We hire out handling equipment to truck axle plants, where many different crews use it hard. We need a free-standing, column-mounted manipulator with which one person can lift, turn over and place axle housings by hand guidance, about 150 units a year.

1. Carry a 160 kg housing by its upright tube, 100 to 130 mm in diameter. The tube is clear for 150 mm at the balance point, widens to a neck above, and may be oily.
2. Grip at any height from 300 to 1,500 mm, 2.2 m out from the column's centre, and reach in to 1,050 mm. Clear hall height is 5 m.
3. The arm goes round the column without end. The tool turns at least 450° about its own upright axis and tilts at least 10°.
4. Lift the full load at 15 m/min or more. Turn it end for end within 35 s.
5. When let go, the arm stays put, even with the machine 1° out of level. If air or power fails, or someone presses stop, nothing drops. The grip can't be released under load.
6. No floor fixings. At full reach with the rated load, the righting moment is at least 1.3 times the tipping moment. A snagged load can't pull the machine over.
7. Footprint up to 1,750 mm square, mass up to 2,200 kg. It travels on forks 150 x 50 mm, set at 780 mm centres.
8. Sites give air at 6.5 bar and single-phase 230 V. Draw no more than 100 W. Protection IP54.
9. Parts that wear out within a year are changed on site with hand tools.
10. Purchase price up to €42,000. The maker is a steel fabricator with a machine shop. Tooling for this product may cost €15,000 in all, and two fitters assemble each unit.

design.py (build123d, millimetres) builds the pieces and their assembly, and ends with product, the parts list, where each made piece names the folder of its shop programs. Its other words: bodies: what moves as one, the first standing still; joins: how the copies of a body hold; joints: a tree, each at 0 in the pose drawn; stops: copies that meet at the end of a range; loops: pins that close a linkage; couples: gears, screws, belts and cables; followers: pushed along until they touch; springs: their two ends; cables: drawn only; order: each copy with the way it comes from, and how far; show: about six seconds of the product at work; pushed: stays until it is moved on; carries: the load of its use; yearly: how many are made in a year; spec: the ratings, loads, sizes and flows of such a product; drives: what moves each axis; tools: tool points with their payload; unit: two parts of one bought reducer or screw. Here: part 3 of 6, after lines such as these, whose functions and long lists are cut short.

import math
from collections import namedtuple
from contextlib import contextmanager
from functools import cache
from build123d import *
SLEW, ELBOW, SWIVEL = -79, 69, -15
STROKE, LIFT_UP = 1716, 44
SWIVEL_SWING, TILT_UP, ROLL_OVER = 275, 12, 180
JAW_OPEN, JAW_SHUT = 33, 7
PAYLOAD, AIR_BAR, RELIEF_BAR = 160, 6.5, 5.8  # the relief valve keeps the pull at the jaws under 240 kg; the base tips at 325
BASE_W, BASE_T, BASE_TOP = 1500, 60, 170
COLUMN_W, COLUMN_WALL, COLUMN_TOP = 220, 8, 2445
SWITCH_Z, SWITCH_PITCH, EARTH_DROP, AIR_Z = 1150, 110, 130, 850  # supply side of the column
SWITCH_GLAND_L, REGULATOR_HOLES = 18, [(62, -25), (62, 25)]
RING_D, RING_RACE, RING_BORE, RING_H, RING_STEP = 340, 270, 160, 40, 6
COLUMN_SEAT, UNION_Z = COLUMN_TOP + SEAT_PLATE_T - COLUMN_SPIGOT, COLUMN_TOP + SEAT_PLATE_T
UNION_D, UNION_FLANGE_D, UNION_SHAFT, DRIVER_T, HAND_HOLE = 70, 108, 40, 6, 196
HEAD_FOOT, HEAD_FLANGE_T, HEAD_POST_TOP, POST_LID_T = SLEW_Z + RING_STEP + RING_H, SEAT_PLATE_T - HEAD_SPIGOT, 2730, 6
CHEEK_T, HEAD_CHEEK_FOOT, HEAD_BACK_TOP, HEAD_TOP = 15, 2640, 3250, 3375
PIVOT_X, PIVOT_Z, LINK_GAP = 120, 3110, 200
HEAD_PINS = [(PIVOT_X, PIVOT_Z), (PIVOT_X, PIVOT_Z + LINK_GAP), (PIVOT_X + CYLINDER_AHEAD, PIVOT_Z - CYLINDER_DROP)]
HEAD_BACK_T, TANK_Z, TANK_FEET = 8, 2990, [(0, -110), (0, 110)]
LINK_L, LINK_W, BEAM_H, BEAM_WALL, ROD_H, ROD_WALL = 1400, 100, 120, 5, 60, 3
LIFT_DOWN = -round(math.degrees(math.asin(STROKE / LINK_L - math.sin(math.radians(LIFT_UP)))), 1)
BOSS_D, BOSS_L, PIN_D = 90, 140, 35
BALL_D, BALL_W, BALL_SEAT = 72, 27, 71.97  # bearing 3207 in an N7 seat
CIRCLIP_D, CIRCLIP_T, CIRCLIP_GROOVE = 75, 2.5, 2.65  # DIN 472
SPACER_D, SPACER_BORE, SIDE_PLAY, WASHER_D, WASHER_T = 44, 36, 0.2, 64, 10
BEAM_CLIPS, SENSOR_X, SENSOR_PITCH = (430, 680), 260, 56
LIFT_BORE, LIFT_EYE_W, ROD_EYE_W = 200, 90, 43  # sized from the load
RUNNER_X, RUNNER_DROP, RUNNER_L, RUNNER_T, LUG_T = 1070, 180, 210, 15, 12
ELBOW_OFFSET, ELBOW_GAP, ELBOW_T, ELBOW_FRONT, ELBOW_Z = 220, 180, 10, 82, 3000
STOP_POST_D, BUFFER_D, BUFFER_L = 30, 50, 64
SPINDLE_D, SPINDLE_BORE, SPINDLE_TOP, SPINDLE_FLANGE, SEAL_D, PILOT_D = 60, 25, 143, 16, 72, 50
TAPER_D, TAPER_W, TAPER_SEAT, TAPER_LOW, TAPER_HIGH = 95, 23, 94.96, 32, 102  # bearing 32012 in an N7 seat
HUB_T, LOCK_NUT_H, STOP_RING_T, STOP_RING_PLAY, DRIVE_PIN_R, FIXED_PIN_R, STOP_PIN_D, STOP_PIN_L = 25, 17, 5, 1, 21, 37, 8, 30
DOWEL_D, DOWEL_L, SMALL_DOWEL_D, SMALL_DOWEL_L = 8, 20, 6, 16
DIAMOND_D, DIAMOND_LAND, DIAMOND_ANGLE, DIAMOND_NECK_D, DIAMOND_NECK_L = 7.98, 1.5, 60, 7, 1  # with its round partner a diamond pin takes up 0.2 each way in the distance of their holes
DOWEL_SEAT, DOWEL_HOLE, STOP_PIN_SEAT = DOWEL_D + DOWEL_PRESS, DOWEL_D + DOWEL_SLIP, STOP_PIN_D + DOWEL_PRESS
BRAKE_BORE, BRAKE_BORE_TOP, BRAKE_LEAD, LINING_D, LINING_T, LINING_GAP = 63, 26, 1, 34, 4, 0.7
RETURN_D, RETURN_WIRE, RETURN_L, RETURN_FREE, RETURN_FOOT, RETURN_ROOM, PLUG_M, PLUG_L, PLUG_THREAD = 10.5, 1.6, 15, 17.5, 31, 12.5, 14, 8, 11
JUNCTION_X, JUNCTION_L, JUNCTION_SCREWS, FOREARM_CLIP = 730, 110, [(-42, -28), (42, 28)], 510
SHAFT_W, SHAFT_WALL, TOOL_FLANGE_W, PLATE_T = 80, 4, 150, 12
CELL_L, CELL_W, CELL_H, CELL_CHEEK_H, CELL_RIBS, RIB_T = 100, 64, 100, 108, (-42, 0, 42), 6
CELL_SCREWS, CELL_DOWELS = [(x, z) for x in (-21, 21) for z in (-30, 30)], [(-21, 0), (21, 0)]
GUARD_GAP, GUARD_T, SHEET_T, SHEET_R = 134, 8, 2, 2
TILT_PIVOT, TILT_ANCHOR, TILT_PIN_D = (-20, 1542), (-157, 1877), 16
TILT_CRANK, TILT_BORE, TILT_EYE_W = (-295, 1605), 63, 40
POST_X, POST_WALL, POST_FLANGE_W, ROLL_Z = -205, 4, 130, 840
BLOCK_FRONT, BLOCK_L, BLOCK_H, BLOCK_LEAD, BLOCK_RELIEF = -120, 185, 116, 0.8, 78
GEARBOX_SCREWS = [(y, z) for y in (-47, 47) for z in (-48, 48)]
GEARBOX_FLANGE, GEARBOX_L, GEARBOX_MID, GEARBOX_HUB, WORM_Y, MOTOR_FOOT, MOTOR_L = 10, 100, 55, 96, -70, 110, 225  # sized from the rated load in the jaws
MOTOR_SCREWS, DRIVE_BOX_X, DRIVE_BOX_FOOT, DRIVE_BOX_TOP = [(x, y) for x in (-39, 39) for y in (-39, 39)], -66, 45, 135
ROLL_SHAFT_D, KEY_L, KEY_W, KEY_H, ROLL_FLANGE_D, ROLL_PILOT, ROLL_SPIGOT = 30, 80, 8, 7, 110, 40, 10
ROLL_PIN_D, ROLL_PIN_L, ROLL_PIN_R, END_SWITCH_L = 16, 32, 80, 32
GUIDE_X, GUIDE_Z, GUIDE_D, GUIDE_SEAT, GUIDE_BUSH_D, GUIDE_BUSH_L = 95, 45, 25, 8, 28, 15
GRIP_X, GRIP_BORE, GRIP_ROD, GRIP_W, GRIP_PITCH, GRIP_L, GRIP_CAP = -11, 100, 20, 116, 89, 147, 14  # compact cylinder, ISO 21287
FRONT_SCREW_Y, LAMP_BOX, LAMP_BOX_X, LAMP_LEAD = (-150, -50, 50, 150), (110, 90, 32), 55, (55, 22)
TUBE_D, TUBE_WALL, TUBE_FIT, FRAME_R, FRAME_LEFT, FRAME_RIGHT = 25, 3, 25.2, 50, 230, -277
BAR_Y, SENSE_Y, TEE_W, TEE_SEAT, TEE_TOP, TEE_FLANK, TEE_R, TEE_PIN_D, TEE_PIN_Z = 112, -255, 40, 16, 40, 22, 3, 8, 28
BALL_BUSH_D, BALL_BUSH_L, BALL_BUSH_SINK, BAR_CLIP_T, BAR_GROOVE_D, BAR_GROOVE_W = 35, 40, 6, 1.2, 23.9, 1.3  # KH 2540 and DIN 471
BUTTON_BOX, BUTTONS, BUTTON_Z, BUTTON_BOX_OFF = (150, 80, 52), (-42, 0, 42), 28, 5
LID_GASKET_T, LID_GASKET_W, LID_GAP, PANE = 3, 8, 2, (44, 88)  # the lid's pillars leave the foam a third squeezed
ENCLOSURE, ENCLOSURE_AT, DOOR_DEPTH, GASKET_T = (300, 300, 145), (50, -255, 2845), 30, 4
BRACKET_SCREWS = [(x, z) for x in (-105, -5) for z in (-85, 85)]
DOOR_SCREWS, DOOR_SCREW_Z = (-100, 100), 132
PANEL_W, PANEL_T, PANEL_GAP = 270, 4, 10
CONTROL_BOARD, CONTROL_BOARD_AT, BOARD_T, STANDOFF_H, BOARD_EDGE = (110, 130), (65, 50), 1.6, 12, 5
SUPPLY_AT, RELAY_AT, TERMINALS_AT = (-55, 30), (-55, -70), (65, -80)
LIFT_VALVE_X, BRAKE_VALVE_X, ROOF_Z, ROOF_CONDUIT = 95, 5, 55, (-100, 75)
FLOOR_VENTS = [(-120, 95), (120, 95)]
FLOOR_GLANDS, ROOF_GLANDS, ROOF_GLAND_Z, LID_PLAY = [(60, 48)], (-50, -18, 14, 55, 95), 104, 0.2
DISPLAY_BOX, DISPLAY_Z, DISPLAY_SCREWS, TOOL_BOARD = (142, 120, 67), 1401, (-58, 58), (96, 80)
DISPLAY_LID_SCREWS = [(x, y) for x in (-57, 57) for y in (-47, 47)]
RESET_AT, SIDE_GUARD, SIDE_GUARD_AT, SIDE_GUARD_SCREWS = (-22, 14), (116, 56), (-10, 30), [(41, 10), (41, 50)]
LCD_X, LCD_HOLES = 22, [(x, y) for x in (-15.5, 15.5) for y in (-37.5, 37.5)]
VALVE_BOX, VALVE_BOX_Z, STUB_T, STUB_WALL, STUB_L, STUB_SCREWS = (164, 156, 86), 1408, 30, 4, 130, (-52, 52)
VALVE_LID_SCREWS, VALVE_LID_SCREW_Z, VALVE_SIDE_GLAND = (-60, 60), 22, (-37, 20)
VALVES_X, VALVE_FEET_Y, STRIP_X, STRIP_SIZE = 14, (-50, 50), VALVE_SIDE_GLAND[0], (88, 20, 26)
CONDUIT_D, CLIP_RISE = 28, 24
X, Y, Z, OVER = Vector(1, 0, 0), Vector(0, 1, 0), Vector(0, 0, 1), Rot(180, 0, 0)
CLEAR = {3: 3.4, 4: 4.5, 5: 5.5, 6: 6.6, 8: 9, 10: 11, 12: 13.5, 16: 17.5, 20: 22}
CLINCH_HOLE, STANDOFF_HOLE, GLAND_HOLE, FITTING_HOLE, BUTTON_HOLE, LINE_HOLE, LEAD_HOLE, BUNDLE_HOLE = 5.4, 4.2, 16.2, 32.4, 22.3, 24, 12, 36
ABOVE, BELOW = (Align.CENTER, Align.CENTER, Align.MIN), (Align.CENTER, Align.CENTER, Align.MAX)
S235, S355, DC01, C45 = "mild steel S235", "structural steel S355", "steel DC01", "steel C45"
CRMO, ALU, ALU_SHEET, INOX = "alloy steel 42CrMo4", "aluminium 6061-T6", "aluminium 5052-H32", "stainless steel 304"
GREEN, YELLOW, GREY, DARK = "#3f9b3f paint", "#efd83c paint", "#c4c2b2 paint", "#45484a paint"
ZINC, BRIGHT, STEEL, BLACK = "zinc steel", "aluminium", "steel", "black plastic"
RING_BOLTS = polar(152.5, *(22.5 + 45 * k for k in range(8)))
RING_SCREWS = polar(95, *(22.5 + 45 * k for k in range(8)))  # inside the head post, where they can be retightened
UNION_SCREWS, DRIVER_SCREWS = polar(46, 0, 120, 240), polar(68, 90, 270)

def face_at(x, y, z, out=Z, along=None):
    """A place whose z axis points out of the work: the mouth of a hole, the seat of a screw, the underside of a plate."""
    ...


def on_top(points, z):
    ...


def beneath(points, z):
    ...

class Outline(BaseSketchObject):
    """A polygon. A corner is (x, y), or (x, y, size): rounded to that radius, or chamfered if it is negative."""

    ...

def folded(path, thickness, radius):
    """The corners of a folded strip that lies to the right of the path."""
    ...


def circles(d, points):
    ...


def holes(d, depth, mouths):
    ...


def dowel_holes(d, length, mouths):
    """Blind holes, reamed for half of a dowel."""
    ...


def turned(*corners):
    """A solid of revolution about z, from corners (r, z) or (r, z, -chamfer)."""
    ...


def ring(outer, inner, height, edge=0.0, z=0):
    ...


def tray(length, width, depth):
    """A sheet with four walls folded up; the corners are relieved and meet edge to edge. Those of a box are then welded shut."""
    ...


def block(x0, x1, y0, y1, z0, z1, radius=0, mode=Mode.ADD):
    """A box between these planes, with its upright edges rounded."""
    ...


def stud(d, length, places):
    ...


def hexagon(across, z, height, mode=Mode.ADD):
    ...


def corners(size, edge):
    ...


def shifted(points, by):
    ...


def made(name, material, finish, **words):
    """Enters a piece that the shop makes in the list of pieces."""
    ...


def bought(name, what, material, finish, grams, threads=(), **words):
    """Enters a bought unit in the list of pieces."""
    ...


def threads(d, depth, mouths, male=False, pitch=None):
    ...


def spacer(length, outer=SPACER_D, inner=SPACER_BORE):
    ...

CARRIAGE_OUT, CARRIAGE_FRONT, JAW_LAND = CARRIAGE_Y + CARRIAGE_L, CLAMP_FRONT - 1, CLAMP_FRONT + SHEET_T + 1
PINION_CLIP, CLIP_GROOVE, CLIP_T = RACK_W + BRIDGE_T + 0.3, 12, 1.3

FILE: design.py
@made("Side guard", DC01, YELLOW)
def make_side_guard():
    with BuildPart() as p:
        with BuildSketch():
            with Locations(SIDE_GUARD_AT):
                RectangleRounded(*SIDE_GUARD, 4)
                SlotOverall(SIDE_GUARD[0] - 26, SIDE_GUARD[1] / 2, mode=Mode.SUBTRACT)
            circles(CLEAR[4], SIDE_GUARD_SCREWS)
        extrude(amount=SHEET_T)
    return p.part


@made("Display lid", ALU_SHEET, "#85888c paint")
def make_display_lid():
    with BuildPart() as p:
        with BuildSketch():
            RectangleRounded(*DISPLAY_BOX[:2], 3)
            circles(CLEAR[4], DISPLAY_LID_SCREWS)
            circles(STANDOFF_HOLE, shifted(LCD_HOLES, (LCD_X, 0)))
            circles(BUTTON_HOLE, [RESET_AT])
            with Locations((LCD_X, 0)):
                RectangleRounded(22, 64, 2, mode=Mode.SUBTRACT)
        extrude(amount=SHEET_T)
    return p.part


VALVE_FITTING = face_at(-VALVE_BOX[0] / 2, -45, 48, -X, Z)
VALVE_EXHAUST = face_at(-VALVE_BOX[0] / 2, 62, 38, -X, Z)
VALVE_GLANDS = [face_at(-VALVE_BOX[0] / 2, y, z, -X, Z) for y, z in ((0, 52), (36, 52), (12, 20), (-16, 20), (40, 20))]
TILT_GLANDS = [face_at(VALVE_BOX[0] / 2, y, 45, X, Z) for y in (-20, 20)]
VALVE_SCREWS, STRIP_SCREWS = ([(x, y) for y in VALVE_FEET_Y] for x in (VALVES_X, STRIP_X))
VALVE_SIDE = face_at(VALVE_SIDE_GLAND[0], VALVE_BOX[1] / 2, VALVE_SIDE_GLAND[1], Y, X)
VALVE_LID_SEATS = [face_at(x, s * (VALVE_BOX[1] / 2 + LID_PLAY + SHEET_T), VALVE_LID_SCREW_Z, Y * s) for x in VALVE_LID_SCREWS for s in (-1, 1)]


@made("Valve box", DC01, YELLOW)
def make_valve_box():
    with BuildPart() as p:
        tray(*VALVE_BOX)
        holes(CLEAR[4], SHEET_T, beneath([(x, 0) for x in STUB_SCREWS], 0))
        holes(CLINCH_HOLE, SHEET_T, beneath(VALVE_SCREWS + STRIP_SCREWS, 0))
        holes(FITTING_HOLE, SHEET_T, [VALVE_FITTING])
        holes(12.2, SHEET_T, [VALVE_EXHAUST])
        holes(GLAND_HOLE, SHEET_T, [*VALVE_GLANDS, *TILT_GLANDS, VALVE_SIDE])
        holes(3.3, 3 * SHEET_T, VALVE_LID_SEATS)
    return p.part


@made("Valve box lid", DC01, YELLOW)
def make_valve_box_lid():
    half, front = VALVE_BOX[1] / 2 + LID_PLAY, VALVE_BOX[2] + LID_GAP
    with BuildPart() as p:
        with BuildSketch(Plane.YZ):
            Outline(*folded([(half, 8), (half, front), (-half, front), (-half, 8)], SHEET_T, SHEET_R))
        extrude(amount=VALVE_BOX[0] / 2, both=True)
        holes(CLEAR[4], SHEET_T, VALVE_LID_SEATS)
        with BuildSketch(Plane.XZ.offset(-half)):
            with Locations((VALVE_SIDE_GLAND[0], 0)):
                SlotCenterToCenter(2 * VALVE_SIDE_GLAND[1], 26, rotation=90)
        extrude(amount=-SHEET_T, mode=Mode.SUBTRACT)
    return p.part


def roof(x, z):
    return face_at(x, ENCLOSURE[1] / 2, z, Y, X)


ENCLOSURE_GLANDS = [face_at(x, -ENCLOSURE[1] / 2, z, -Y, X) for x, z in FLOOR_GLANDS] + [roof(x, ROOF_GLAND_Z) for x in ROOF_GLANDS]
ENCLOSURE_VENTS = [face_at(x, -ENCLOSURE[1] / 2, z, -Y, X) for x, z in FLOOR_VENTS]
VALVE_FEET = [(-17, 17), (17, -17)]
DOOR_SEATS = [face_at(s * (ENCLOSURE[0] / 2 + LID_PLAY + SHEET_T), y, DOOR_SCREW_Z, X * s) for s in (-1, 1) for y in DOOR_SCREWS]
FLOOR_STUD, DOOR_STUD = face_at(-20, -ENCLOSURE[1] / 2, 70, Y, X), (-20, 112)  # earth
DOOR_Z = ENCLOSURE[2] + 0.65 * GASKET_T + SHEET_T


@made("Enclosure", DC01, GREY)
def make_enclosure():
    with BuildPart() as p:
        tray(*ENCLOSURE)
        holes(CLEAR[6], SHEET_T, beneath(BRACKET_SCREWS, 0))
        holes(GLAND_HOLE, SHEET_T, ENCLOSURE_GLANDS)
        holes(12.2, SHEET_T, ENCLOSURE_VENTS)
        holes(FITTING_HOLE, SHEET_T, [roof(*ROOF_CONDUIT)])
        holes(CLEAR[5], SHEET_T, [roof(valve, ROOF_Z) * foot for valve in (LIFT_VALVE_X, BRAKE_VALVE_X) for foot in on_top(VALVE_FEET, 0)])
        holes(3.3, 3 * SHEET_T, DOOR_SEATS)
        holes(4, SHEET_T, [FLOOR_STUD * OVER])
    return p.part


DOOR_W = ENCLOSURE[0] + 2 * (LID_PLAY + SHEET_T)


@made("Enclosure door", DC01, GREY)
def make_enclosure_door():
    with BuildPart() as p:
        tray(DOOR_W, DOOR_W, DOOR_DEPTH)
        holes(CLEAR[4], SHEET_T, [face_at(s * DOOR_W / 2, y, DOOR_Z - DOOR_SCREW_Z, X * s) for s in (-1, 1) for y in DOOR_SCREWS])
        holes(4, SHEET_T, beneath([DOOR_STUD], 0))
    return p.part


def gasket(box, width, thickness):
    with BuildPart() as p:
        with BuildSketch():
            RectangleRounded(*box[:2], 3)
            RectangleRounded(box[0] - 2 * width, box[1] - 2 * width, 3, mode=Mode.SUBTRACT)
        extrude(amount=thickness)
    return p.part


@made("Door gasket", "foam", "black foam")
def make_door_gasket():
    return gasket(ENCLOSURE, 12, GASKET_T)


@made("Button gasket", "foam", "black foam")
def make_button_gasket():
    return gasket(BUTTON_BOX, LID_GASKET_W, LID_GASKET_T)


@made("Display gasket", "foam", "black foam")
def make_display_gasket():
    return gasket(DISPLAY_BOX, LID_GASKET_W, LID_GASKET_T)


@made("Valve gasket", "foam", "black foam")
def make_valve_gasket():
    return gasket(VALVE_BOX, LID_GASKET_W, LID_GASKET_T)


@made("Display pane", "acrylic", "clear")
def make_display_pane():
    with BuildPart() as p:
        with BuildSketch():
            RectangleRounded(*PANE, 3)
        extrude(amount=SHEET_T)
    return p.part


SUPPLY_SCREWS = shifted([(-28, 0), (28, 0)], SUPPLY_AT)
RELAY_SCREWS = shifted([(-28, 0), (28, 0)], RELAY_AT)
TERMINAL_SCREWS = shifted([(-48, 0), (48, 0)], TERMINALS_AT)
EARTH_STUD = (-10, -120)


@made("Mounting panel", S235, ZINC)
def make_mounting_panel():
    with BuildPart() as p:
        with BuildSketch():
            RectangleRounded(PANEL_W, PANEL_W, 6)
            circles(CLEAR[6], BRACKET_SCREWS)
            circles(STANDOFF_HOLE, shifted(corners(CONTROL_BOARD, BOARD_EDGE), CONTROL_BOARD_AT))
            circles(4, [*SUPPLY_SCREWS, *RELAY_SCREWS, *TERMINAL_SCREWS, EARTH_STUD])  # M4
        extrude(amount=PANEL_T)
    return p.part


def circuit_board(size):
    with BuildPart() as p:
        with BuildSketch():
            Rectangle(*size)
            circles(3.2, corners(size, BOARD_EDGE))
        extrude(amount=BOARD_T)
    return p.part


@made("Control board", "FR4", "#1f6b3a plastic")
def make_control_board():
    return circuit_board(CONTROL_BOARD)


@made("Tool board", "FR4", "#1f6b3a plastic")
def make_tool_board():
    return circuit_board(TOOL_BOARD)


# ======================================================================== bought units, drawn to their outside sizes

@bought("Leveller", "levelling foot M20 x 150, pad 110 with a hole for a floor anchor M12", "steel", ZINC, 1100, threads(20, 135, [Pos(0, 0, BASE_TOP - 5)], male=True))
def make_leveller():
    with BuildPart() as p:
        turned((0, 0), (55, 0), (55, 6), (16, 16), (10, 16), (10, BASE_TOP - 5, -1), (0, BASE_TOP - 5))
        hexagon(24, 16, 14)
        holes(CLEAR[12], 16, [Pos(0, 42, 16)])
    return p.part


@bought("Main switch", "mains inlet with isolator and fuse 230 V 2 A, IP65", "PC", "#c4c2b2 plastic", 350)
def make_main_switch():
    with BuildPart() as p:
        block(-20, 20, -66, 66, 0, 6, 6)
        block(-42, 42, -45, 45, 0, 70, 6)
        stud(46, 8, [Pos(0, 0, 70)])
        block(-5, 5, -24, 24, 78, 94, 3)
        stud(30, 30, [face_at(42, 0, 36, X)])
        stud(LINE_HOLE - 2, SWITCH_GLAND_L, [face_at(0, 0, 0, -Z)])  # its rear gland lines the hole and grips the cable
        holes(CLEAR[6], 6, on_top([(0, s * SWITCH_PITCH / 2) for s in (-1, 1)], 6))
    return p.part


@bought("Filter regulator", "filter regulator G1/2 with gauge and lockable shut-off, 40 micron, 10 bar", "aluminium", BRIGHT, 750)
def make_filter_regulator():
    with BuildPart() as p:
        block(-32, 32, -34, 34, 0, 64, 5)
        stud(48, 55, [face_at(0, 34, 32, Y)])
        stud(54, 105, [face_at(0, -34, 32, -Y)])
        stud(12, 14, [face_at(0, -139, 32, -Y)])
        stud(36, 16, [Pos(0, 0, 64)])
        holes(18.6, 14, [face_at(32, 0, 32, X)])  # G1/2 inlet
        holes(CLEAR[6], 64, on_top([(0, y) for _, y in REGULATOR_HOLES], 64))
    return p.part


SLEW_RING = "four-point slewing ring 340 x 160 x 46, sealed, with centring bores"
RING_FEET = on_top(RING_SCREWS, RING_STEP + RING_H)


@bought("Slew ring outer", SLEW_RING, "steel", "blackened steel", 10000, threads(16, RING_H, beneath(RING_BOLTS, 0)))
def make_slew_ring_outer():
    race = RING_RACE / 2
    with BuildPart() as p:
        turned((race, 0), (RING_D / 2, 0, -1), (RING_D / 2, RING_H, -1), (race, RING_H), (race, 30), (race + 6, 23), (race, 16))
        holes(16, RING_H, beneath(RING_BOLTS, 0))
    return p.part


@bought("Slew ring inner", SLEW_RING, "steel", "blackened steel", 11000, threads(12, RING_H, RING_FEET))
def make_slew_ring_inner():
    race, top = RING_RACE / 2 - 0.1, RING_STEP + RING_H
    with BuildPart() as p:
        turned((RING_BORE / 2, RING_STEP, -1), (race, RING_STEP), (race, 16), (race + 6, 23), (race, 30), (race, top, -1), (RING_BORE / 2, top, -1))
        holes(12, RING_H, RING_FEET)
    return p.part


UNION = "rotary air union G1/2 with slip ring 3 x 230 V 5 A"
UNION_FOOT, UNION_TOP = -150, 90


@bought("Slip ring stator", UNION, "aluminium", BRIGHT, 1300)
def make_slip_ring_stator():
    bore = UNION_SHAFT / 2 + 0.05
    with BuildPart() as p:
        turned((0, UNION_FOOT), (UNION_D / 2, UNION_FOOT, -2), (UNION_D / 2, 0), (UNION_FLANGE_D / 2, 0), (UNION_FLANGE_D / 2, 8), (bore, 8), (bore, -20), (26, -20), (26, -130), (0, -130))
        holes(CLEAR[6], 8, on_top(UNION_SCREWS, 8))
    return p.part


@bought("Slip ring rotor", UNION, "steel", STEEL, 1500)
def make_slip_ring_rotor():
    square = HEAD_FOOT - UNION_Z - 2
    with BuildPart() as p:
        turned((0, -129.9), (25.9, -129.9), (25.9, -20.1), (UNION_SHAFT / 2, -20.1), (UNION_SHAFT / 2, square), (0, square))
        block(-UNION_SHAFT / 2, UNION_SHAFT / 2, -UNION_SHAFT / 2, UNION_SHAFT / 2, square, UNION_TOP, 5)
    return p.part


BALL_BEARING, TAPER_BEARING = "double-row ball bearing 3207-2RS 35 x 72 x 27", "taper roller bearing 32012 60 x 95 x 23"

@bought("Ball bearing outer", BALL_BEARING, "steel", STEEL, 250)
def make_ball_bearing_outer():
    with BuildPart() as p:
        turned((27, 0), (BALL_D / 2, 0, -1), (BALL_D / 2, BALL_W, -1), (27, BALL_W), (27, 23), (30, 20), (30, 7), (27, 4))
    return p.part


@bought("Ball bearing inner", BALL_BEARING, "steel", STEEL, 200)
def make_ball_bearing_inner():
    with BuildPart() as p:
        turned((PIN_D / 2, 0, -1), (26.95, 0), (26.95, 4), (29.95, 7), (29.95, 20), (26.95, 23), (26.95, BALL_W), (PIN_D / 2, BALL_W, -1))
    return p.part


@bought("Circlip", "circlip DIN 472 72 x 2.5", "spring steel", "blackened steel", 18, flexible=True)
def make_circlip():
    with BuildPart() as p:
        ring(CIRCLIP_D, 63, CIRCLIP_T)
        block(25, 40, -7, 7, 0, CIRCLIP_T, mode=Mode.SUBTRACT)
    return p.part


@bought("Taper bearing cup", TAPER_BEARING, "steel", STEEL, 190)
def make_taper_bearing_cup():
    with BuildPart() as p:
        turned((44.5, 5.5), (TAPER_D / 2, 5.5, -0.5), (TAPER_D / 2, TAPER_W, -1), (40.5, TAPER_W))
    return p.part


@bought("Taper bearing cone", TAPER_BEARING, "steel", STEEL, 410)
def make_taper_bearing_cone():
    with BuildPart() as p:
        turned((SPINDLE_D / 2, 0, -1), (39, 0), (44.45, 5.5), (40.68, 22), (35, TAPER_W), (SPINDLE_D / 2, TAPER_W, -1))
    return p.part


@bought("Spindle seal", "shaft seal 72 x 95 x 10 NBR", "rubber NBR", "black rubber", 45)
def make_spindle_seal():
    with BuildPart() as p:
        turned((SEAL_D / 2, 0), (TAPER_D / 2, 0), (TAPER_D / 2, 10, -1), (44, 10), (44, 3), (39, 3), (39, 8), (SEAL_D / 2, 8))
    return p.part


@bought("Lock nut", "prevailing-torque bearing nut GUK 12, M60 x 2, with nylon insert", "steel", ZINC, 260, threads(SPINDLE_D, LOCK_NUT_H, [Pos(0, 0, LOCK_NUT_H)], pitch=2))
def make_lock_nut():
    """Set from above with a socket that goes into its slots."""
    with BuildPart() as p:
        ring(80, SPINDLE_D, 12, 1)
        ring(72, SPINDLE_D, LOCK_NUT_H, 1)
        with PolarLocations(40, 4):
            Box(6, 7, LOCK_NUT_H, align=ABOVE, mode=Mode.SUBTRACT)
    return p.part


def dowel(d, length):
    with BuildPart() as p:
        ring(d, 0, length, d / 10)
    return p.part


@bought("Stop pin", "hardened dowel ISO 8734 8 m6 x 30", "steel", STEEL, 12)
def make_stop_pin():
    return dowel(STOP_PIN_D, STOP_PIN_L)


@bought("Dowel", "hardened dowel ISO 8734 8 m6 x 20", "steel", STEEL, 8)
def make_dowel():
    return dowel(DOWEL_D, DOWEL_L)


@bought("Diamond pin", "hardened diamond locating pin, shank 8 m6 x 10, head 8 f7 x 10", "steel", STEEL, 6)
def make_diamond_pin():
    """Its shank is pressed in, with the head's two lands square to the line to its partner."""
    shank, neck, crown, half, slope = DOWEL_D / 2, DIAMOND_NECK_D / 2, DIAMOND_D / 2, DOWEL_L / 2, math.tan(math.radians(DIAMOND_ANGLE / 2))
    tip = math.sqrt(DIAMOND_D ** 2 - DIAMOND_LAND ** 2) / 2 + DIAMOND_LAND / 2 / slope
    with BuildPart() as p:
        turned((0, 0), (shank, 0, -0.8), (shank, half - DIAMOND_NECK_L), (neck, half - DIAMOND_NECK_L), (neck, half), (crown, half), (crown, DOWEL_L, -0.8), (0, DOWEL_L))
        with BuildSketch(Plane.XY.offset(half)):
            Circle(DOWEL_D)
            Outline((tip * slope, 0), (0, tip), (-tip * slope, 0), (0, -tip), mode=Mode.SUBTRACT)
        extrude(amount=half, mode=Mode.SUBTRACT)
    return p.part


@bought("Small dowel", "hardened dowel ISO 8734 6 m6 x 16", "steel", STEEL, 3.5)
def make_small_dowel():
    return dowel(SMALL_DOWEL_D, SMALL_DOWEL_L)


@bought("Roll pin", "hardened dowel ISO 8734 16 m6 x 32", "steel", STEEL, 50)
def make_roll_pin():
    return dowel(ROLL_PIN_D, ROLL_PIN_L)


RETURN_SHANK = RETURN_FOOT + RETURN_L - BRAKE_BORE_TOP


@bought("Return screw", "shoulder screw ISO 7379 6 x 20, M5", "steel", "blackened steel", 8, threads(5, 9.5, [Pos()], male=True))
def make_return_screw():
    with BuildPart() as p:
        turned((0, -9.5), (2.5, -9.5, -0.5), (2.5, 0), (3, 0), (3, RETURN_SHANK), (5, RETURN_SHANK), (5, RETURN_SHANK + 4.5, -0.5), (0, RETURN_SHANK + 4.5))
        hexagon(3, RETURN_SHANK + 2, 3, Mode.SUBTRACT)
    return p.part


@bought("Screw plug", "sealing screw plug DIN 906 M14 x 1.5", "steel", ZINC, 8, threads(PLUG_M, PLUG_L, [Pos()], male=True, pitch=1.5))
def make_screw_plug():
    with BuildPart() as p:
        ring(PLUG_M, 0, PLUG_L, 0.8, -PLUG_L)
        hexagon(7, -5, 5, Mode.SUBTRACT)
    return p.part


@bought("Brake lining", "friction lining 34 x 4", "phenolic laminate", "#5a4636 plastic", 7)
def make_brake_lining():
    with BuildPart() as p:
        Cylinder(LINING_D / 2, LINING_T, align=ABOVE)
    return p.part


@bought("Air fitting", "push-in air fitting M10 x 1 for 6 mm hose", "brass", "nickel", 12, threads(10, 7, [Pos()], male=True, pitch=1))
def make_air_fitting():
    with BuildPart() as p:
        hexagon(13, 0, 8)
        turned((0, -7), (5, -7), (5, 0), (6, 0), (6, 18), (0, 18))
        holes(6, 25, [Pos(0, 0, 18)])
    return p.part


@bought("Elbow buffer", "polyurethane buffer sleeve 50 x 30 x 64, 90 Shore A", "TPU", "black plastic", 95)
def make_elbow_buffer():
    with BuildPart() as p:
        turned((STOP_POST_D / 2, 0), (BUFFER_D / 2, 0, -1), (BUFFER_D / 2, BUFFER_L, -1), (STOP_POST_D / 2 + 5, BUFFER_L), (STOP_POST_D / 2, BUFFER_L - 5))
    return p.part


@bought("Grease cup", "grease cup DIN 3411, M10 x 1", "steel", ZINC, 60, threads(10, 9, [Pos()], male=True, pitch=1))
def make_grease_cup():
    with BuildPart() as p:
        hexagon(14, 0, 8)
        turned((0, -9), (5, -9), (5, 0), (6, 0), (6, 14), (12, 18), (12, 48, -2), (0, 48))
    return p.part


TANK_R, TANK_L, TANK_FOOT_T = 42, 190, 4


@bought("Brake tank", "air reservoir 0.8 l, 16 bar, with feet", "aluminium", BRIGHT, 750)
def make_brake_tank():
    """Applies the brakes and keeps them on when the supply fails."""
    with BuildPart() as p:
        with BuildSketch(Plane.XY.offset(TANK_FOOT_T + TANK_R - 1)) as half:
            Outline((0, -TANK_L / 2), (TANK_R, -TANK_L / 2, 24), (TANK_R, TANK_L / 2, 24), (0, TANK_L / 2))
        revolve(half.sketch, Axis((0, 0, TANK_FOOT_T + TANK_R - 1), Y))
        block(-16, 16, TANK_FEET[0][1] - 10, TANK_FEET[1][1] + 10, 0, TANK_FOOT_T, 4)
        holes(CLEAR[6], TANK_FOOT_T, on_top(TANK_FEET, TANK_FOOT_T))
    return p.part


@bought("Angle sensor", "inclination sensor 24 V 0.5 W, 0 to 10 V", "aluminium", BRIGHT, 150)
def make_angle_sensor():
    with BuildPart() as p:
        block(-36, 36, -12, 12, 0, 4, 4)
        block(-21, 21, -22, 22, 0, 24, 4)
        holes(CLEAR[5], 4, on_top([(s * SENSOR_PITCH / 2, 0) for s in (-1, 1)], 4))
    return p.part


@bought("Conduit clip", "conduit clip 28", "PA6", BLACK, 9)
def make_conduit_clip():
    with BuildPart() as p:
        block(-9, 9, -18, 18, 0, CLIP_RISE + 10, 2)
        holes(CONDUIT_D + 1, 18, [face_at(9, 0, CLIP_RISE, X)])
        holes(11, CLIP_RISE + 6, [Pos(0, 0, CLIP_RISE + 10)])
        holes(CLEAR[4], 4, [Pos(0, 0, 4)])
    return p.part


@bought("Junction box", "junction box 110 x 84 x 56 with terminals and air bulkheads, IP65", "ABS", "#4a4c52 plastic", 220)
def make_junction_box():
    with BuildPart() as p:
        block(-JUNCTION_L / 2, JUNCTION_L / 2, -42, 42, 0, 56, 6)
        holes(CLEAR[4], 56, on_top(JUNCTION_SCREWS, 56))
        holes(11, 52, on_top(JUNCTION_SCREWS, 56))
    return p.part


def swung(point, pivot, angle):
    """Where a point (x, z) lies after a swing about the pivot that lifts what is in front of it."""
    moved = (Vector(point) - Vector(pivot)).rotate(Axis.Z, angle) + Vector(pivot)
    return moved.X, moved.Y


LIFT_ANCHOR, RUNNER_PIN = HEAD_PINS[2], (PIVOT_X + RUNNER_X, PIVOT_Z - RUNNER_DROP)
LIFT_SHUT, LIFT_NOW, LIFT_OUT = (math.dist(LIFT_ANCHOR, swung(RUNNER_PIN, HEAD_PINS[0], a)) for a in (LIFT_DOWN, 0, LIFT_UP))
TILT_SHUT, TILT_NOW = (math.dist(TILT_ANCHOR, swung(TILT_CRANK, TILT_PIVOT, a)) for a in (-TILT_UP, 0))
LIFT_STROKE, TILT_STROKE = LIFT_OUT - LIFT_SHUT, TILT_NOW - TILT_SHUT
# Both cylinders are ordered to length, and are built shorter than ISO 15552.
LIFT_CYLINDER = f"tie-rod air cylinder, {LIFT_BORE} bore x {LIFT_STROKE:.0f} stroke, low friction, cushioned, 10 bar, rear eye and rod eye"
TILT_CYLINDER = f"tie-rod air cylinder, {TILT_BORE} bore x {TILT_STROKE:.0f} stroke, 10 bar, with throttles and check valves, rear eye and rod eye"
LIFT_EYE, LIFT_CAP, LIFT_PISTON, LIFT_ROD = 60, 48, 58, 40
TILT_EYE, TILT_CAP, TILT_PISTON, TILT_ROD = 32, 20, 24, 20
LIFT_PORT, RELIEF_PORT = (face_at(-66, y, LIFT_EYE, -Z, -X) for y in (-72, 72))
BLOCKING_COIL = Pos(34, 0, 44)


def eye(pin, width, radius, reach):
    """An eye about y, with its shank along z."""
    with BuildSketch(Plane.XZ) as side:
        Circle(radius)
        with Locations((0, reach / 2)):
            Rectangle(2 * radius, abs(reach))
        circles(pin, [(0, 0)])
    extrude(side.sketch, width / 2, both=True)


def barrel(bore, square, foot, cap, room, rod):
    """Two square caps, the tube, four tie rods and the rod's guide."""
    half, front = square / 2, foot + cap + room
    for z in (foot, front):
        block(-half, half, -half, half, z, z + cap, square / 12)
    ring(bore * 1.05, bore, room, z=foot + cap)
    stud(square / 13, room, on_top(corners((square, square), square / 11), foot + cap))
    stud(1.8 * rod, cap, [Pos(0, 0, front + cap)])
    holes(rod + 0.05, 2 * cap, [Pos(0, 0, front + 2 * cap)])


@bought("Lift cylinder", LIFT_CYLINDER, "aluminium", "#7c7f7c paint", 18000, threads(26.4, 18, [LIFT_PORT, RELIEF_PORT], pitch=1.814))
def make_lift_cylinder():
    front = LIFT_EYE + LIFT_CAP + LIFT_PISTON + LIFT_STROKE
    with BuildPart() as p:
        eye(PIN_D, LIFT_EYE_W, 38, LIFT_EYE)
        barrel(LIFT_BORE, 214, LIFT_EYE, LIFT_CAP, LIFT_PISTON + LIFT_STROKE, LIFT_ROD)
        holes(26.4, 24, [LIFT_PORT, RELIEF_PORT])  # G3/4
        holes(14, LIFT_CAP, [Pos(4, 4, 0) * LIFT_PORT, Pos(4, -4, 0) * RELIEF_PORT])
        holes(18, LIFT_CAP, [Pos(60, 0, front + LIFT_CAP)])  # the rod side breathes here
    return p.part


def piston(bore, thickness, rod, length):
    """Piston and rod, behind the rod's eye."""
    turned((0, -length), (bore / 2 - 0.05, -length, -1), (bore / 2 - 0.05, thickness - length, -1), (rod / 2, thickness - length), (rod / 2, -rod), (0, -rod))


@bought("Lift piston", LIFT_CYLINDER, "steel", "chrome", 12000)
def make_lift_piston():
    with BuildPart() as p:
        piston(LIFT_BORE, LIFT_PISTON, LIFT_ROD, LIFT_SHUT - LIFT_EYE - LIFT_CAP)
        eye(PIN_D, ROD_EYE_W, 36, -50)
        stud(42, 75, [Pos(0, 0, -125)])
        hexagon(55, -143, 18)
    return p.part


@bought("Blocking valve", "solenoid blocking valve 2/2 G3/4, normally closed, leak-tight, 24 V 2 W", "aluminium", BRIGHT, 450, threads(26.4, 14, [Pos()], male=True, pitch=1.814))
def make_blocking_valve():
    with BuildPart() as p:
        hexagon(36, 0, 12)
        turned((0, -14), (13.2, -14), (13.2, 0), (18, 0), (18, 12), (20, 12), (20, 44, -2), (12, 44), (12, 54), (0, 54))
        block(12, 48, -14, 14, 16, BLOCKING_COIL.position.Z, 3)
        holes(12, 68, [Pos(0, 0, 54)])
    return p.part


@bought("Relief valve", f"air relief valve G3/4, set to {RELIEF_BAR} bar and sealed", "brass", "brass", 180, threads(26.4, 14, [Pos()], male=True, pitch=1.814))
def make_relief_valve():
    """Stalls the lift on a snagged or heavy load, long before the base lifts."""
    with BuildPart() as p:
        hexagon(30, 0, 12)
        turned((0, -14), (13.2, -14), (13.2, 0), (14, 0), (14, 54, -2), (0, 54))
        holes(14, 36, [face_at(0, 0, -14, -Z)])
        holes(8, 28, [face_at(14, 0, 32, X)])
    return p.part


@bought("Tilt cylinder", TILT_CYLINDER, "aluminium", BRIGHT, 1300)
def make_tilt_cylinder():
    with BuildPart() as p:
        eye(TILT_PIN_D, TILT_EYE_W, 16, TILT_EYE)
        barrel(TILT_BORE, 75, TILT_EYE, TILT_CAP, TILT_PISTON + TILT_STROKE, TILT_ROD)
    return p.part


@bought("Tilt piston", TILT_CYLINDER, "steel", "chrome", 700)
def make_tilt_piston():
    with BuildPart() as p:
        piston(TILT_BORE, TILT_PISTON, TILT_ROD, TILT_SHUT - TILT_EYE - TILT_CAP)
        eye(TILT_PIN_D + 0.1, 21, 18, -25)
        hexagon(24, -50, 25)
    return p.part


CELL_SEATS = [face_at(x, s * CELL_W / 2, z, Y * s) for s in (-1, 1) for x, z in CELL_SCREWS]


@bought("Load cell", "shear load cell 500 kg, moment compensated, 2 mV/V, 5 V", "steel", "stainless steel", 3900, threads(10, 16, CELL_SEATS))
def make_load_cell():
    with BuildPart() as p:
        Box(CELL_L, CELL_W, CELL_H)
        holes(26, CELL_L, [face_at(CELL_L / 2, 0, z, X) for z in (-28, 28)])
        holes(10, 16, CELL_SEATS)
        dowel_holes(DOWEL_HOLE, DOWEL_L, [face_at(x, s * CELL_W / 2, z, Y * s) for s in (-1, 1) for x, z in CELL_DOWELS])
    return p.part


GEARBOX = "worm gearbox size 70, 1:10, 350 Nm, hollow shaft 30"
MOTOR = "brushless motor 24 V 72 W with planetary head, 43 Nm, 27 rpm at most, with drive limited to 63 W, absolute encoder and spring brake"
WORM_AT = Pos(-GEARBOX_MID, WORM_Y, 0)
WHEEL_D, WORM_D, MOTOR_SHAFT_D = 110, 30, 19


@bought("Gearbox case", GEARBOX, "aluminium", "#b4b6ba paint", 3300, threads(6, 10, [WORM_AT * m for m in on_top(MOTOR_SCREWS, MOTOR_FOOT)]))
def make_gearbox_case():
    with BuildPart() as p:
        with BuildSketch(Plane.YZ):
            RectangleRounded(POST_FLANGE_W - 4, BLOCK_H, 8)
        extrude(amount=-GEARBOX_FLANGE)
        stud(100, GEARBOX_L, [face_at(0, 0, 0, -X)])
        stud(122, 70, [face_at(35 - GEARBOX_MID, 0, 0, -X)])
        stud(130, 4, [face_at(-x, 0, 0, -X) for x in range(21, 90, 8)])
        stud(18, GEARBOX_L, [face_at(0, y, z, -X) for y, z in GEARBOX_SCREWS])
        stud(50, MOTOR_FOOT + 52, [WORM_AT * Pos(0, 0, -62)])
        stud(64, 36, [WORM_AT * Pos(0, 0, MOTOR_FOOT - 46)])
        block(-GEARBOX_MID - 48, -GEARBOX_MID + 48, WORM_Y - 48, WORM_Y + 48, MOTOR_FOOT - 10, MOTOR_FOOT, 8)
        holes(SPACER_D + 1, GEARBOX_L, [face_at(0, 0, 0, X)])
        holes(WHEEL_D + 1, 22.2, [face_at(11.1 - GEARBOX_MID, 0, 0, X)])
        holes(WORM_D + 0.1, 100, [WORM_AT * Pos(0, 0, 50)])
        holes(WORM_D - 2.9, MOTOR_FOOT - 50, [WORM_AT * Pos(0, 0, MOTOR_FOOT)])
        holes(6, 10, [WORM_AT * m for m in on_top(MOTOR_SCREWS, MOTOR_FOOT)])
        holes(CLEAR[8], GEARBOX_L, [face_at(0, y, z, X) for y, z in GEARBOX_SCREWS])
    return p.part


@bought("Gearbox wheel", GEARBOX, "phosphor bronze", "bronze", 2100)
def make_gearbox_wheel():
    with BuildPart() as p:
        ring(SPACER_D + 0.9, ROLL_SHAFT_D, GEARBOX_HUB, 0.5, -GEARBOX_HUB / 2)
        ring(WHEEL_D - 0.4, 40, 22, 2, -11)
        block(0, ROLL_SHAFT_D / 2 + 3.3, -KEY_W / 2, KEY_W / 2, -GEARBOX_HUB / 2, GEARBOX_HUB / 2, mode=Mode.SUBTRACT)
    return p.part


def motor_shaft(foot, top, mode):
    """A shaft with a flat."""
    with BuildSketch(Plane.XY.offset(foot)) as section:
        Circle(MOTOR_SHAFT_D / 2)
        with Locations((MOTOR_SHAFT_D / 2 - 2, 0)):
            Rectangle(3, MOTOR_SHAFT_D, align=(Align.MIN, Align.CENTER), mode=Mode.SUBTRACT)
    extrude(section.sketch, top - foot, mode=mode)


@bought("Gearbox worm", GEARBOX, "steel", STEEL, 750)
def make_gearbox_worm():
    worm = WORM_D / 2
    with BuildPart() as p:
        turned((0, -49.9), (worm, -49.9), (worm, 49.9), (worm - 1.5, 49.9), (worm - 1.5, MOTOR_FOOT - 2), (0, MOTOR_FOOT - 2))
        motor_shaft(MOTOR_FOOT - 43, MOTOR_FOOT, Mode.SUBTRACT)
    return p.part


@bought("Roll motor", MOTOR, "aluminium", BRIGHT, 3600)
def make_roll_motor():
    with BuildPart() as p:
        block(-48, 48, -48, 48, 0, 8, 8)
        turned((0, 8), (42, 8), (42, MOTOR_L - 62), (47, MOTOR_L - 60), (47, MOTOR_L, 14), (0, MOTOR_L))
        with PolarLocations(43, 20, 9):
            with Locations((0, 0, 30)):
                Box(7, 3, MOTOR_L - 90, align=ABOVE)
        block(DRIVE_BOX_X - 20, -30, -30, 30, DRIVE_BOX_FOOT, DRIVE_BOX_TOP, 6)
        stud(18, 16, [Pos(DRIVE_BOX_X, 0, DRIVE_BOX_TOP), face_at(DRIVE_BOX_X, -30, DRIVE_BOX_FOOT + 25, -Y)])
        holes(MOTOR_SHAFT_D + 0.1, 40, [face_at(0, 0, 0, -Z)])
        holes(50, 130, [Pos(0, 0, 170)])
        holes(CLEAR[6], 8, on_top(MOTOR_SCREWS, 8))
    return p.part


@bought("Motor rotor", MOTOR, "steel", "copper", 1400)
def make_motor_rotor():
    with BuildPart() as p:
        turned((0, -1), (MOTOR_SHAFT_D / 2, -1), (MOTOR_SHAFT_D / 2, 40.1), (24.5, 40.1), (24.5, 169.9), (0, 169.9))
        motor_shaft(-40, -1, Mode.ADD)
    return p.part


@bought("End switch", "inductive proximity switch M12, factor 1, 4 mm, 24 V 0.2 W", "brass", "nickel", 22, threads(12, END_SWITCH_L, [Pos(0, 0, END_SWITCH_L)], male=True, pitch=1))
def make_end_switch():
    with BuildPart() as p:
        ring(12, 0, END_SWITCH_L, 0.6)
    return p.part


@bought("Key", "parallel key DIN 6885 A 8 x 7 x 80", "steel", STEEL, 34)
def make_key():
    with BuildPart() as p:
        with BuildSketch():
            SlotOverall(KEY_L, KEY_W)
        extrude(amount=KEY_H)
    return p.part


GRIP_STROKE, GRIP_EXTENSION = 2 * (JAW_OPEN + JAW_SHUT), 2 * (CARRIAGE_OUT - JAW_SHUT) - GRIP_L - 10  # the standard rod stands out 10
GRIP_CYLINDER = f"compact air cylinder ISO 21287, {GRIP_BORE} bore x {GRIP_STROKE} stroke, piston rod extended by {GRIP_EXTENSION}, 10 bar, with check valves and grip switch 24 V"
GRIP_PISTON = GRIP_L - 2 * GRIP_CAP - GRIP_STROKE
GRIP_FEET = beneath(corners((GRIP_PITCH, GRIP_PITCH), 0), 0)


@bought("Grip cylinder", GRIP_CYLINDER, "aluminium", BRIGHT, 2400, threads(10, 19, GRIP_FEET))
def make_grip_cylinder():
    with BuildPart() as p:
        half = GRIP_W / 2
        block(-half, half, -half, half, 0, GRIP_L, 8)
        block(-34, 6, -half - 10, -half, 8, GRIP_L - 8, 2)
        holes(GRIP_BORE, GRIP_L - 2 * GRIP_CAP, [Pos(0, 0, GRIP_L - GRIP_CAP)])
        holes(GRIP_ROD + 0.05, GRIP_CAP, [Pos(0, 0, GRIP_L)])
        holes(10, 19, GRIP_FEET)
    return p.part


@bought("Grip piston", GRIP_CYLINDER, "steel", "chrome", 1100, threads(12, 20, [Pos(0, 0, 2 * CARRIAGE_OUT)]))
def make_grip_piston():
    foot = GRIP_CAP + 2 * JAW_SHUT
    with BuildPart() as p:
        ring(GRIP_BORE - 0.1, 0, GRIP_PISTON, 1, foot)
        stud(GRIP_ROD, 2 * CARRIAGE_OUT - foot, [Pos(0, 0, foot)])
        holes(12, 20, [Pos(0, 0, 2 * CARRIAGE_OUT)])
    return p.part


@bought("Guide bush", "PTFE-lined plain bush ISO 3547 25 x 28 x 15", "steel", ZINC, 14)
def make_guide_bush():
    return spacer(GUIDE_BUSH_L, GUIDE_BUSH_D + 0.05, GUIDE_D + 0.06)


@bought("Ball bush", "linear ball bush KH 2540 PP, 25 x 35 x 40", "steel", STEEL, 66)
def make_ball_bush():
    return spacer(BALL_BUSH_L, BALL_BUSH_D, TUBE_D + 0.03)


@bought("Bar circlip", "circlip DIN 471 25 x 1.2", "spring steel", "blackened steel", 2, flexible=True)
def make_bar_circlip():
    with BuildPart() as p:
        ring(30, BAR_GROOVE_D, BAR_CLIP_T)
        block(8, 16, -1.5, 1.5, 0, BAR_CLIP_T, mode=Mode.SUBTRACT)
    return p.part


@bought("Grip lamp", "signal lamp 12 mm amber 24 V 0.5 W, snap-in", "PC", "#f08c14 plastic", 6)
def make_grip_lamp():
    with BuildPart() as p:
        turned((0, -20), (5.4, -20), (6.5, -SHEET_T - 1), (6.5, -SHEET_T), (6, -SHEET_T), (6, 0), (10, 0), (10, 14, 8), (0, 14))
    return p.part


@bought("Photocell", "through-beam photocell M12, 24 V 0.4 W", "brass", "nickel", 25, threads(12, 34, [Pos(0, 0, 34)], male=True, pitch=1))
def make_photocell():
    with BuildPart() as p:
        ring(12, 0, 34, 0.6)
    return p.part


@bought("Handle sensor", "inductive distance sensor M8, 0 to 4 mm, 24 V 0.3 W, 0 to 10 V", "brass", "nickel", 14, threads(8, 30, [Pos(0, 0, 30)], male=True, pitch=1))
def make_handle_sensor():
    with BuildPart() as p:
        ring(8, 0, 30, 0.5)
    return p.part


BUTTON_THREAD, BUTTON_DEPTH = threads(22, 14, [Pos()], male=True, pitch=1), 34


def button(*head):
    with BuildPart() as p:
        turned((0, -BUTTON_DEPTH), (10, -BUTTON_DEPTH), (10, -14), (11, -14), (11, 0), (14.5, 0), (14.5, 8, -1.5), (11, 8), *head)
    return p.part


@bought("Stop button", "emergency stop button 22 mm, latching, 2 NC 24 V 4 A", "PC", "#c8201e plastic", 45, BUTTON_THREAD)
def make_stop_button():
    return button((11, 18), (18, 18), (18, 31, 6), (0, 31))


@bought("Push button", "push button 22 mm, 24 V 2 A", "PC", BLACK, 25, BUTTON_THREAD)
def make_push_button():
    return button((11, 11, 1), (0, 11))


@bought("Amber lamp", "signal lamp 22 mm amber 24 V 0.5 W", "PC", "#f08c14 plastic", 20, BUTTON_THREAD)
def make_amber_lamp():
    return button((11, 15, 4), (0, 15))


@bought("Green lamp", "signal lamp 22 mm green 24 V 0.5 W", "PC", "#1fb8a0 plastic", 20, BUTTON_THREAD)
def make_green_lamp():
    return button((11, 15, 4), (0, 15))


@bought("Red lamp", "signal lamp 22 mm red 24 V 0.5 W", "PC", "#c8201e plastic", 20, BUTTON_THREAD)
def make_red_lamp():
    return button((11, 15, 4), (0, 15))


@bought("Button nut", "ring nut M22 x 1", "PA6", BLACK, 2, threads(22, 6, [Pos(0, 0, 6)], pitch=1))
def make_button_nut():
    with BuildPart() as p:
        hexagon(26, 0, 6)
        holes(22, 6, [Pos(0, 0, 6)])
    return p.part


@bought("Conduit fitting", "conduit fitting M32 x 1.5 for 28 mm conduit, with a strain-relief insert for three lines", "PA6", BLACK, 22, threads(32, 11, [Pos()], male=True, pitch=1.5))
def make_conduit_fitting():
    with BuildPart() as p:
        hexagon(38, 0, 8)
        turned((0, -11), (16, -11), (16, 0), (18, 0), (18, 30, -1), (0, 30))
        holes(20, 41, [Pos(0, 0, 30)])
        holes(CONDUIT_D + 0.4, 26, [Pos(0, 0, 30)])
    return p.part


@bought("Fitting nut", "lock nut M32 x 1.5", "PA6", BLACK, 5, threads(32, 7, [Pos(0, 0, 7)], pitch=1.5))
def make_fitting_nut():
    with BuildPart() as p:
        hexagon(39, 0, 7)
        holes(32, 7, [Pos(0, 0, 7)])
    return p.part


@bought("Exhaust silencer", "push-in bulkhead union M12 x 1 for 6 mm hose, with plug-in silencer", "brass", "nickel", 35, threads(12, 14, [Pos()], male=True, pitch=1))
def make_exhaust_silencer():
    with BuildPart() as p:
        hexagon(17, 0, 5)
        turned((0, -14), (6, -14), (6, 0), (7, 0), (7, 34, -2), (0, 34))
        holes(6, 10, [face_at(0, 0, -14, -Z)])
    return p.part


@bought("Vent plug", "membrane vent plug M12 x 1.5, IP66", "PA6", BLACK, 4, threads(12, 10, [Pos()], male=True, pitch=1.5))
def make_vent_plug():
    with BuildPart() as p:
        hexagon(17, 0, 4)
        turned((0, -10), (6, -10), (6, 0), (7, 0), (7, 22, -2), (0, 22))
    return p.part


def valve(width, body, head, height):
    with BuildPart() as p:
        block(-width / 2, width / 2, -width / 2, width / 2, 0, body, 4)
        block(-head / 2, head / 2, -head / 2, head / 2, body, height - 14, 8)
        stud(16, 14, [Pos(0, 0, height - 14)])
        holes(5, 12, beneath(VALVE_FEET, 0))
    return p.part


LIFT_VALVE_W, LIFT_VALVE_H, BRAKE_VALVE_W, BRAKE_VALVE_H = 66, 190, 48, 150


@bought("Lift valve", "proportional pressure valve G1/2 with pressure sensor, 24 V 4 W, 0 to 10 V", "aluminium", BRIGHT, 900, threads(5, 12, beneath(VALVE_FEET, 0)))
def make_lift_valve():
    return valve(LIFT_VALVE_W, 85, 52, LIFT_VALVE_H)


@bought("Brake valve", "solenoid air valve 3/2, normally open, piloted from the supply, on a G1/2 manifold base with tappings and a built-in check valve, 24 V 2 W", "aluminium", BRIGHT, 350, threads(5, 12, beneath(VALVE_FEET, 0)))
def make_brake_valve():
    """In its base the supply passes on to the lift, the tool and the pilot."""
    return valve(BRAKE_VALVE_W, 75, 36, BRAKE_VALVE_H)


@bought("Tool valves", "valve terminal, 2 solenoid air valves 5/3 and one 3/2, G1/8, with piped exhaust, 24 V 3 W, IP65", "aluminium", BRIGHT, 600)
def make_tool_valves():
    with BuildPart() as p:
        block(-32, 32, -57, 57, 0, 22, 3)
        for y in (-28, 0, 28):
            block(-28, 40, y - 11, y + 11, 22, 62, 2)
        holes(CLEAR[4], 22, on_top([(0, y) for y in VALVE_FEET_Y], 22))
    return p.part


def panel_unit(length, width, height, pitch):
    """A unit with a screw ear at each end."""
    with BuildPart() as p:
        block(-pitch / 2 - 6, pitch / 2 + 6, -8, 8, 0, 3, 2)
        block(-length / 2, length / 2, -width / 2, width / 2, 0, height, 2)
        holes(CLEAR[4], 3, on_top([(-pitch / 2, 0), (pitch / 2, 0)], 3))
    return p.part


SUPPLY_SIZE, RELAY_SIZE, TERMINALS_SIZE = (44, 110, 100), (44, 70, 90), (84, 44, 42)


@bought("Power supply", "power supply 115/230 V to 24 V 4 A, 96 W, at least 88% efficient, fused", "aluminium", BRIGHT, 480)
def make_power_supply():
    return panel_unit(*SUPPLY_SIZE, math.dist(*SUPPLY_SCREWS))


@bought("Safety relay", "two-channel emergency stop relay 24 V 2 W, with cross-short monitoring and reset, contacts 6 A", "PC", "#e8c81e plastic", 200)
def make_safety_relay():
    return panel_unit(*RELAY_SIZE, math.dist(*RELAY_SCREWS))


@bought("Terminals", "terminal block 12 way with fuse 4 A, 250 V", "PA6", "#8a8d90 plastic", 120)
def make_terminals():
    return panel_unit(*TERMINALS_SIZE, math.dist(*TERMINAL_SCREWS))


@bought("Terminal strip", "spring terminal strip 20 way, four wires a pole, 1.5 mm2, 10 A", "PA6", "#8a8d90 plastic", 70)
def make_terminal_strip():
    return panel_unit(*STRIP_SIZE, math.dist(*STRIP_SCREWS))


@bought("Display", "LCD module 16 x 2, I2C, 5 V 0.15 W", "glass", "#6f9a2e plastic", 35)
def make_display():
    with BuildPart() as p:
        block(-19, 19, -41, 41, 0, BOARD_T)
        block(-12, 12, -34, 34, BOARD_T, BOARD_T + STANDOFF_H - SHEET_T - 0.2)
        holes(3.2, BOARD_T, on_top(LCD_HOLES, BOARD_T))
    return p.part


# ======================================================================== standard parts

CAP_HEAD = {3: 5.5, 4: 7, 5: 8.5, 6: 10, 8: 13, 10: 16, 12: 18, 16: 24}
KEY_SIZE = {3: 2.5, 4: 3, 5: 4, 6: 5, 8: 6, 10: 8, 12: 10, 16: 14}
HEX_SIZE, HEX_HEAD, NUT_H = {4: 7, 8: 13, 12: 18, 16: 24, 20: 30}, {12: 7.5, 16: 10, 20: 12.5}, {4: 3.2, 8: 6.8, 12: 10.8, 16: 14.8, 20: 18}
STANDARDS = {"Cap screw": "ISO4762", "Sunk screw": "ISO10642", "Button screw": "ISO7380", "Bolt": "ISO4017", "Set screw": "ISO4026", "Nut": "ISO4032", "Washer": "ISO7089",
             "Thin nut": "ISO4035", "Gland": "GLAND", "Clinch nut": "CLINCH", "Standoff": "STANDOFF", "Sheet screw": "TAPPING", "Stud bolt": "STUD", "Nylon nut": "ISO7040", "O-ring": "ORING", "Clip": "DIN6799"}
# These sizes clamp less than their diameter somewhere, and are bought with a locking patch. It is solid nylon, so it does the plastic cases no harm.
PATCH = " with nylon patch to DIN 267-28"
PATCHED = {"Cap screw": ("M3x8", "M4x8", "M5x10", "M6x16"), "Button screw": ("M4x8", "M4x10", "M5x8", "M5x10", "M6x12"), "Sunk screw": ("M8x20", "M10x20", "M10x25", "M12x30")}


@cache
def cap_screw(m, length):
    with BuildPart() as p:
        turned((0, -length), (m / 2, -length, -0.5), (m / 2, 0), (CAP_HEAD[m] / 2, 0), (CAP_HEAD[m] / 2, m, -m / 12), (0, m))
        hexagon(KEY_SIZE[m], 0.45 * m, m, Mode.SUBTRACT)
    return p.part


@cache
def sunk_screw(m, length):
    with BuildPart() as p:
        turned((0, -length), (m / 2, -length, -m / 10), (m / 2, -0.62 * m), (1.12 * m, 0), (0, 0))
        hexagon(0.65 * m, -0.42 * m, m, Mode.SUBTRACT)
    return p.part


@cache
def button_screw(m, length):
    with BuildPart() as p:
        turned((0, -length), (m / 2, -length, -0.5), (m / 2, 0), (0.95 * m, 0), (0.95 * m, 0.1 * m), (0.7 * m, 0.4 * m), (0.4 * m, 0.55 * m), (0, 0.55 * m))
        hexagon(0.6 * m, 0.2 * m, m, Mode.SUBTRACT)
    return p.part


@cache
def bolt(m, length):
    with BuildPart() as p:
        turned((0, -length), (m / 2, -length, -0.6), (m / 2, 0), (0, 0))
        hexagon(HEX_SIZE[m], 0, HEX_HEAD[m])
    return p.part


@cache
def set_screw(m, length):
    with BuildPart() as p:
        turned((0, -length), (m / 2, -length, -0.6), (m / 2, 0), (0, 0))
        hexagon(m / 2, -0.45 * m, m, Mode.SUBTRACT)
    return p.part


@cache
def sheet_screw(d, length):
    with BuildPart() as p:
        turned((0, -length), (0.4, -length), (d / 2, 3.4 - length), (d / 2, 0), (4, 0), (4, 3.4, -1.4), (0, 3.4))
    return p.part


def hex_nut(m, height):
    with BuildPart() as p:
        hexagon(HEX_SIZE[m], 0, height)
        holes(m, height, [Pos(0, 0, height)])
    return p.part


@cache
def nut(m):
    return hex_nut(m, NUT_H[m])


@cache
def nylon_nut(m):
    with BuildPart() as p:
        add(nut(m))
        turned((m / 2, NUT_H[m]), (0.7 * m, NUT_H[m]), (0.7 * m, 1.2 * m, -0.1 * m), (m / 2, 1.2 * m))
    return p.part


@cache
def thin_nut(m, pitch):
    return hex_nut(m, m / 2)


@cache
def washer(m):
    with BuildPart() as p:
        ring(*{8: (16, 8.4, 1.6), 12: (24, 13, 2.5), 20: (37, 21, 3)}[m])
    return p.part


GLAND_L = 25


@cache
def gland(m):
    with BuildPart() as p:
        hexagon(19, 0, 3.5)
        turned((0, -8), (m / 2, -8), (m / 2, 0), (7.6, 0), (7.6, 5.5), (10.6, 5.5), (10.6, GLAND_L, -3), (0, GLAND_L))
        holes(8.5, GLAND_L + 8, [Pos(0, 0, GLAND_L)])
    return p.part


@cache
def clinch_nut(m):
    with BuildPart() as p:
        turned((m / 2, -0.9), (CLINCH_HOLE / 2, -0.9), (CLINCH_HOLE / 2, 0), (3.95, 0), (3.95, 2), (m / 2, 2))
    return p.part


@cache
def standoff(m, length):
    with BuildPart() as p:
        ring(STANDOFF_HOLE, m, length)
    return p.part


@cache
def stud_bolt(m, length):
    with BuildPart() as p:
        turned((0, 0), (m / 2, 0), (m / 2, length, -0.45), (0, length))
    return p.part


@cache
def o_ring(bore, cord):
    with BuildPart() as p:
        Torus((bore + cord) / 2, cord / 2)
    return p.part


@cache
def clip(groove):
    with BuildPart() as p:
        ring(23, groove, CLIP_T)
        block(0, 12, -5.2, 5.2, 0, CLIP_T, mode=Mode.SUBTRACT)
    return p.part


@bought("Panel spacer", "spacer 6.4 x 14 x 10", "steel", ZINC, 9)
def make_panel_spacer():
    return spacer(PANEL_GAP, 14, 6.4)


@bought("Hood spacer", "spacer 4.3 x 8 x 30", "steel", ZINC, 8)
def make_hood_spacer():
    return spacer(LAMP_BOX[2] - SHEET_T, 8, 4.3)


def pillar_ends(box):
    return [face_at(0, 0, box[2] - SHEET_T), face_at(0, 0, 0, -Z)]


def pillar(box):
    with BuildPart() as p:
        hexagon(7, 0, box[2] - SHEET_T)
        holes(4, 12, pillar_ends(box))
    return p.part


@bought("Short pillar", "hexagon pillar M4 x 50", "brass", "nickel", 15, threads(4, 12, pillar_ends(BUTTON_BOX)))
def make_short_pillar():
    return pillar(BUTTON_BOX)


@bought("Long pillar", "hexagon pillar M4 x 65", "brass", "nickel", 20, threads(4, 12, pillar_ends(DISPLAY_BOX)))
def make_long_pillar():
    return pillar(DISPLAY_BOX)


def grommet(hole, bore, wall):
    with BuildPart() as p:
        lip, neck = hole / 2 + 2, hole / 2
        turned((bore / 2, -wall - 2), (lip, -wall - 2, -1), (lip, -wall), (neck, -wall), (neck, 0), (lip, 0), (lip, 2, -1), (bore / 2, 2))
    return p.part


@bought("Hose grommet", "grommet 24 x 14 for a wall of 8", "rubber EPDM", "black rubber", 5)
def make_hose_grommet():
    return grommet(LINE_HOLE, 14, COLUMN_WALL)


@bought("Bundle grommet", "grommet 36 x 29 for a wall of 15", "rubber EPDM", "black rubber", 10)
def make_bundle_grommet():
    return grommet(BUNDLE_HOLE, 29, CHEEK_T)


@bought("Lead grommet", "grommet 12 x 5 for a wall of 6", "rubber EPDM", "black rubber", 1)
def make_lead_grommet():
    return grommet(LEAD_HOLE, 5, POST_WALL + SHEET_T)


@bought("Lamp grommet", "grommet 12 x 5 for a wall of 12", "rubber EPDM", "black rubber", 2)
def make_lamp_grommet():
    return grommet(LEAD_HOLE, 5, PLATE_T)

@bought("Tube plug", "ribbed plug for tube 25 x 3", "HDPE", BLACK, 3)
def make_tube_plug():
    with BuildPart() as p:
        turned((0, -12), (TUBE_D / 2 - TUBE_WALL + 0.02, -12, -1), (TUBE_D / 2 - TUBE_WALL + 0.02, 0), (TUBE_D / 2, 0), (TUBE_D / 2, 4, 2), (0, 4))
    return p.part


@bought("Tee pin", "spring pin ISO 8752 8 x 40", "spring steel", "blackened steel", 9)
def make_tee_pin():
    with BuildPart() as p:
        ring(TEE_PIN_D, 5, TEE_W, 0.6)
        block(0, TEE_PIN_D, -0.4, 0.4, 0, TEE_W, mode=Mode.SUBTRACT)
    return p.part


@bought("Earth lug", "earth ring lug M4 with lock washer, 1.5 mm2", "copper", "tin", 1)
def make_earth_lug():
    with BuildPart() as p:
        block(-4.5, 16, -4.5, 4.5, 0, 1, 4)
        stud(4.5, 9, [face_at(8, 0, 2.5, X)])
        holes(4.3, 1, [Pos(0, 0, 1)])
    return p.part


# ======================================================================== where every copy sits, what holds it, and the order of assembly

HEAD = Rot(0, 0, SLEW)
BEAM, ROD = (HEAD * Pos(x, 0, z) for x, z in HEAD_PINS[:2])
HOUSING = HEAD * Pos(PIVOT_X + LINK_L + ELBOW_OFFSET, 0, 0)
FOREARM = HOUSING * Rot(0, 0, ELBOW)
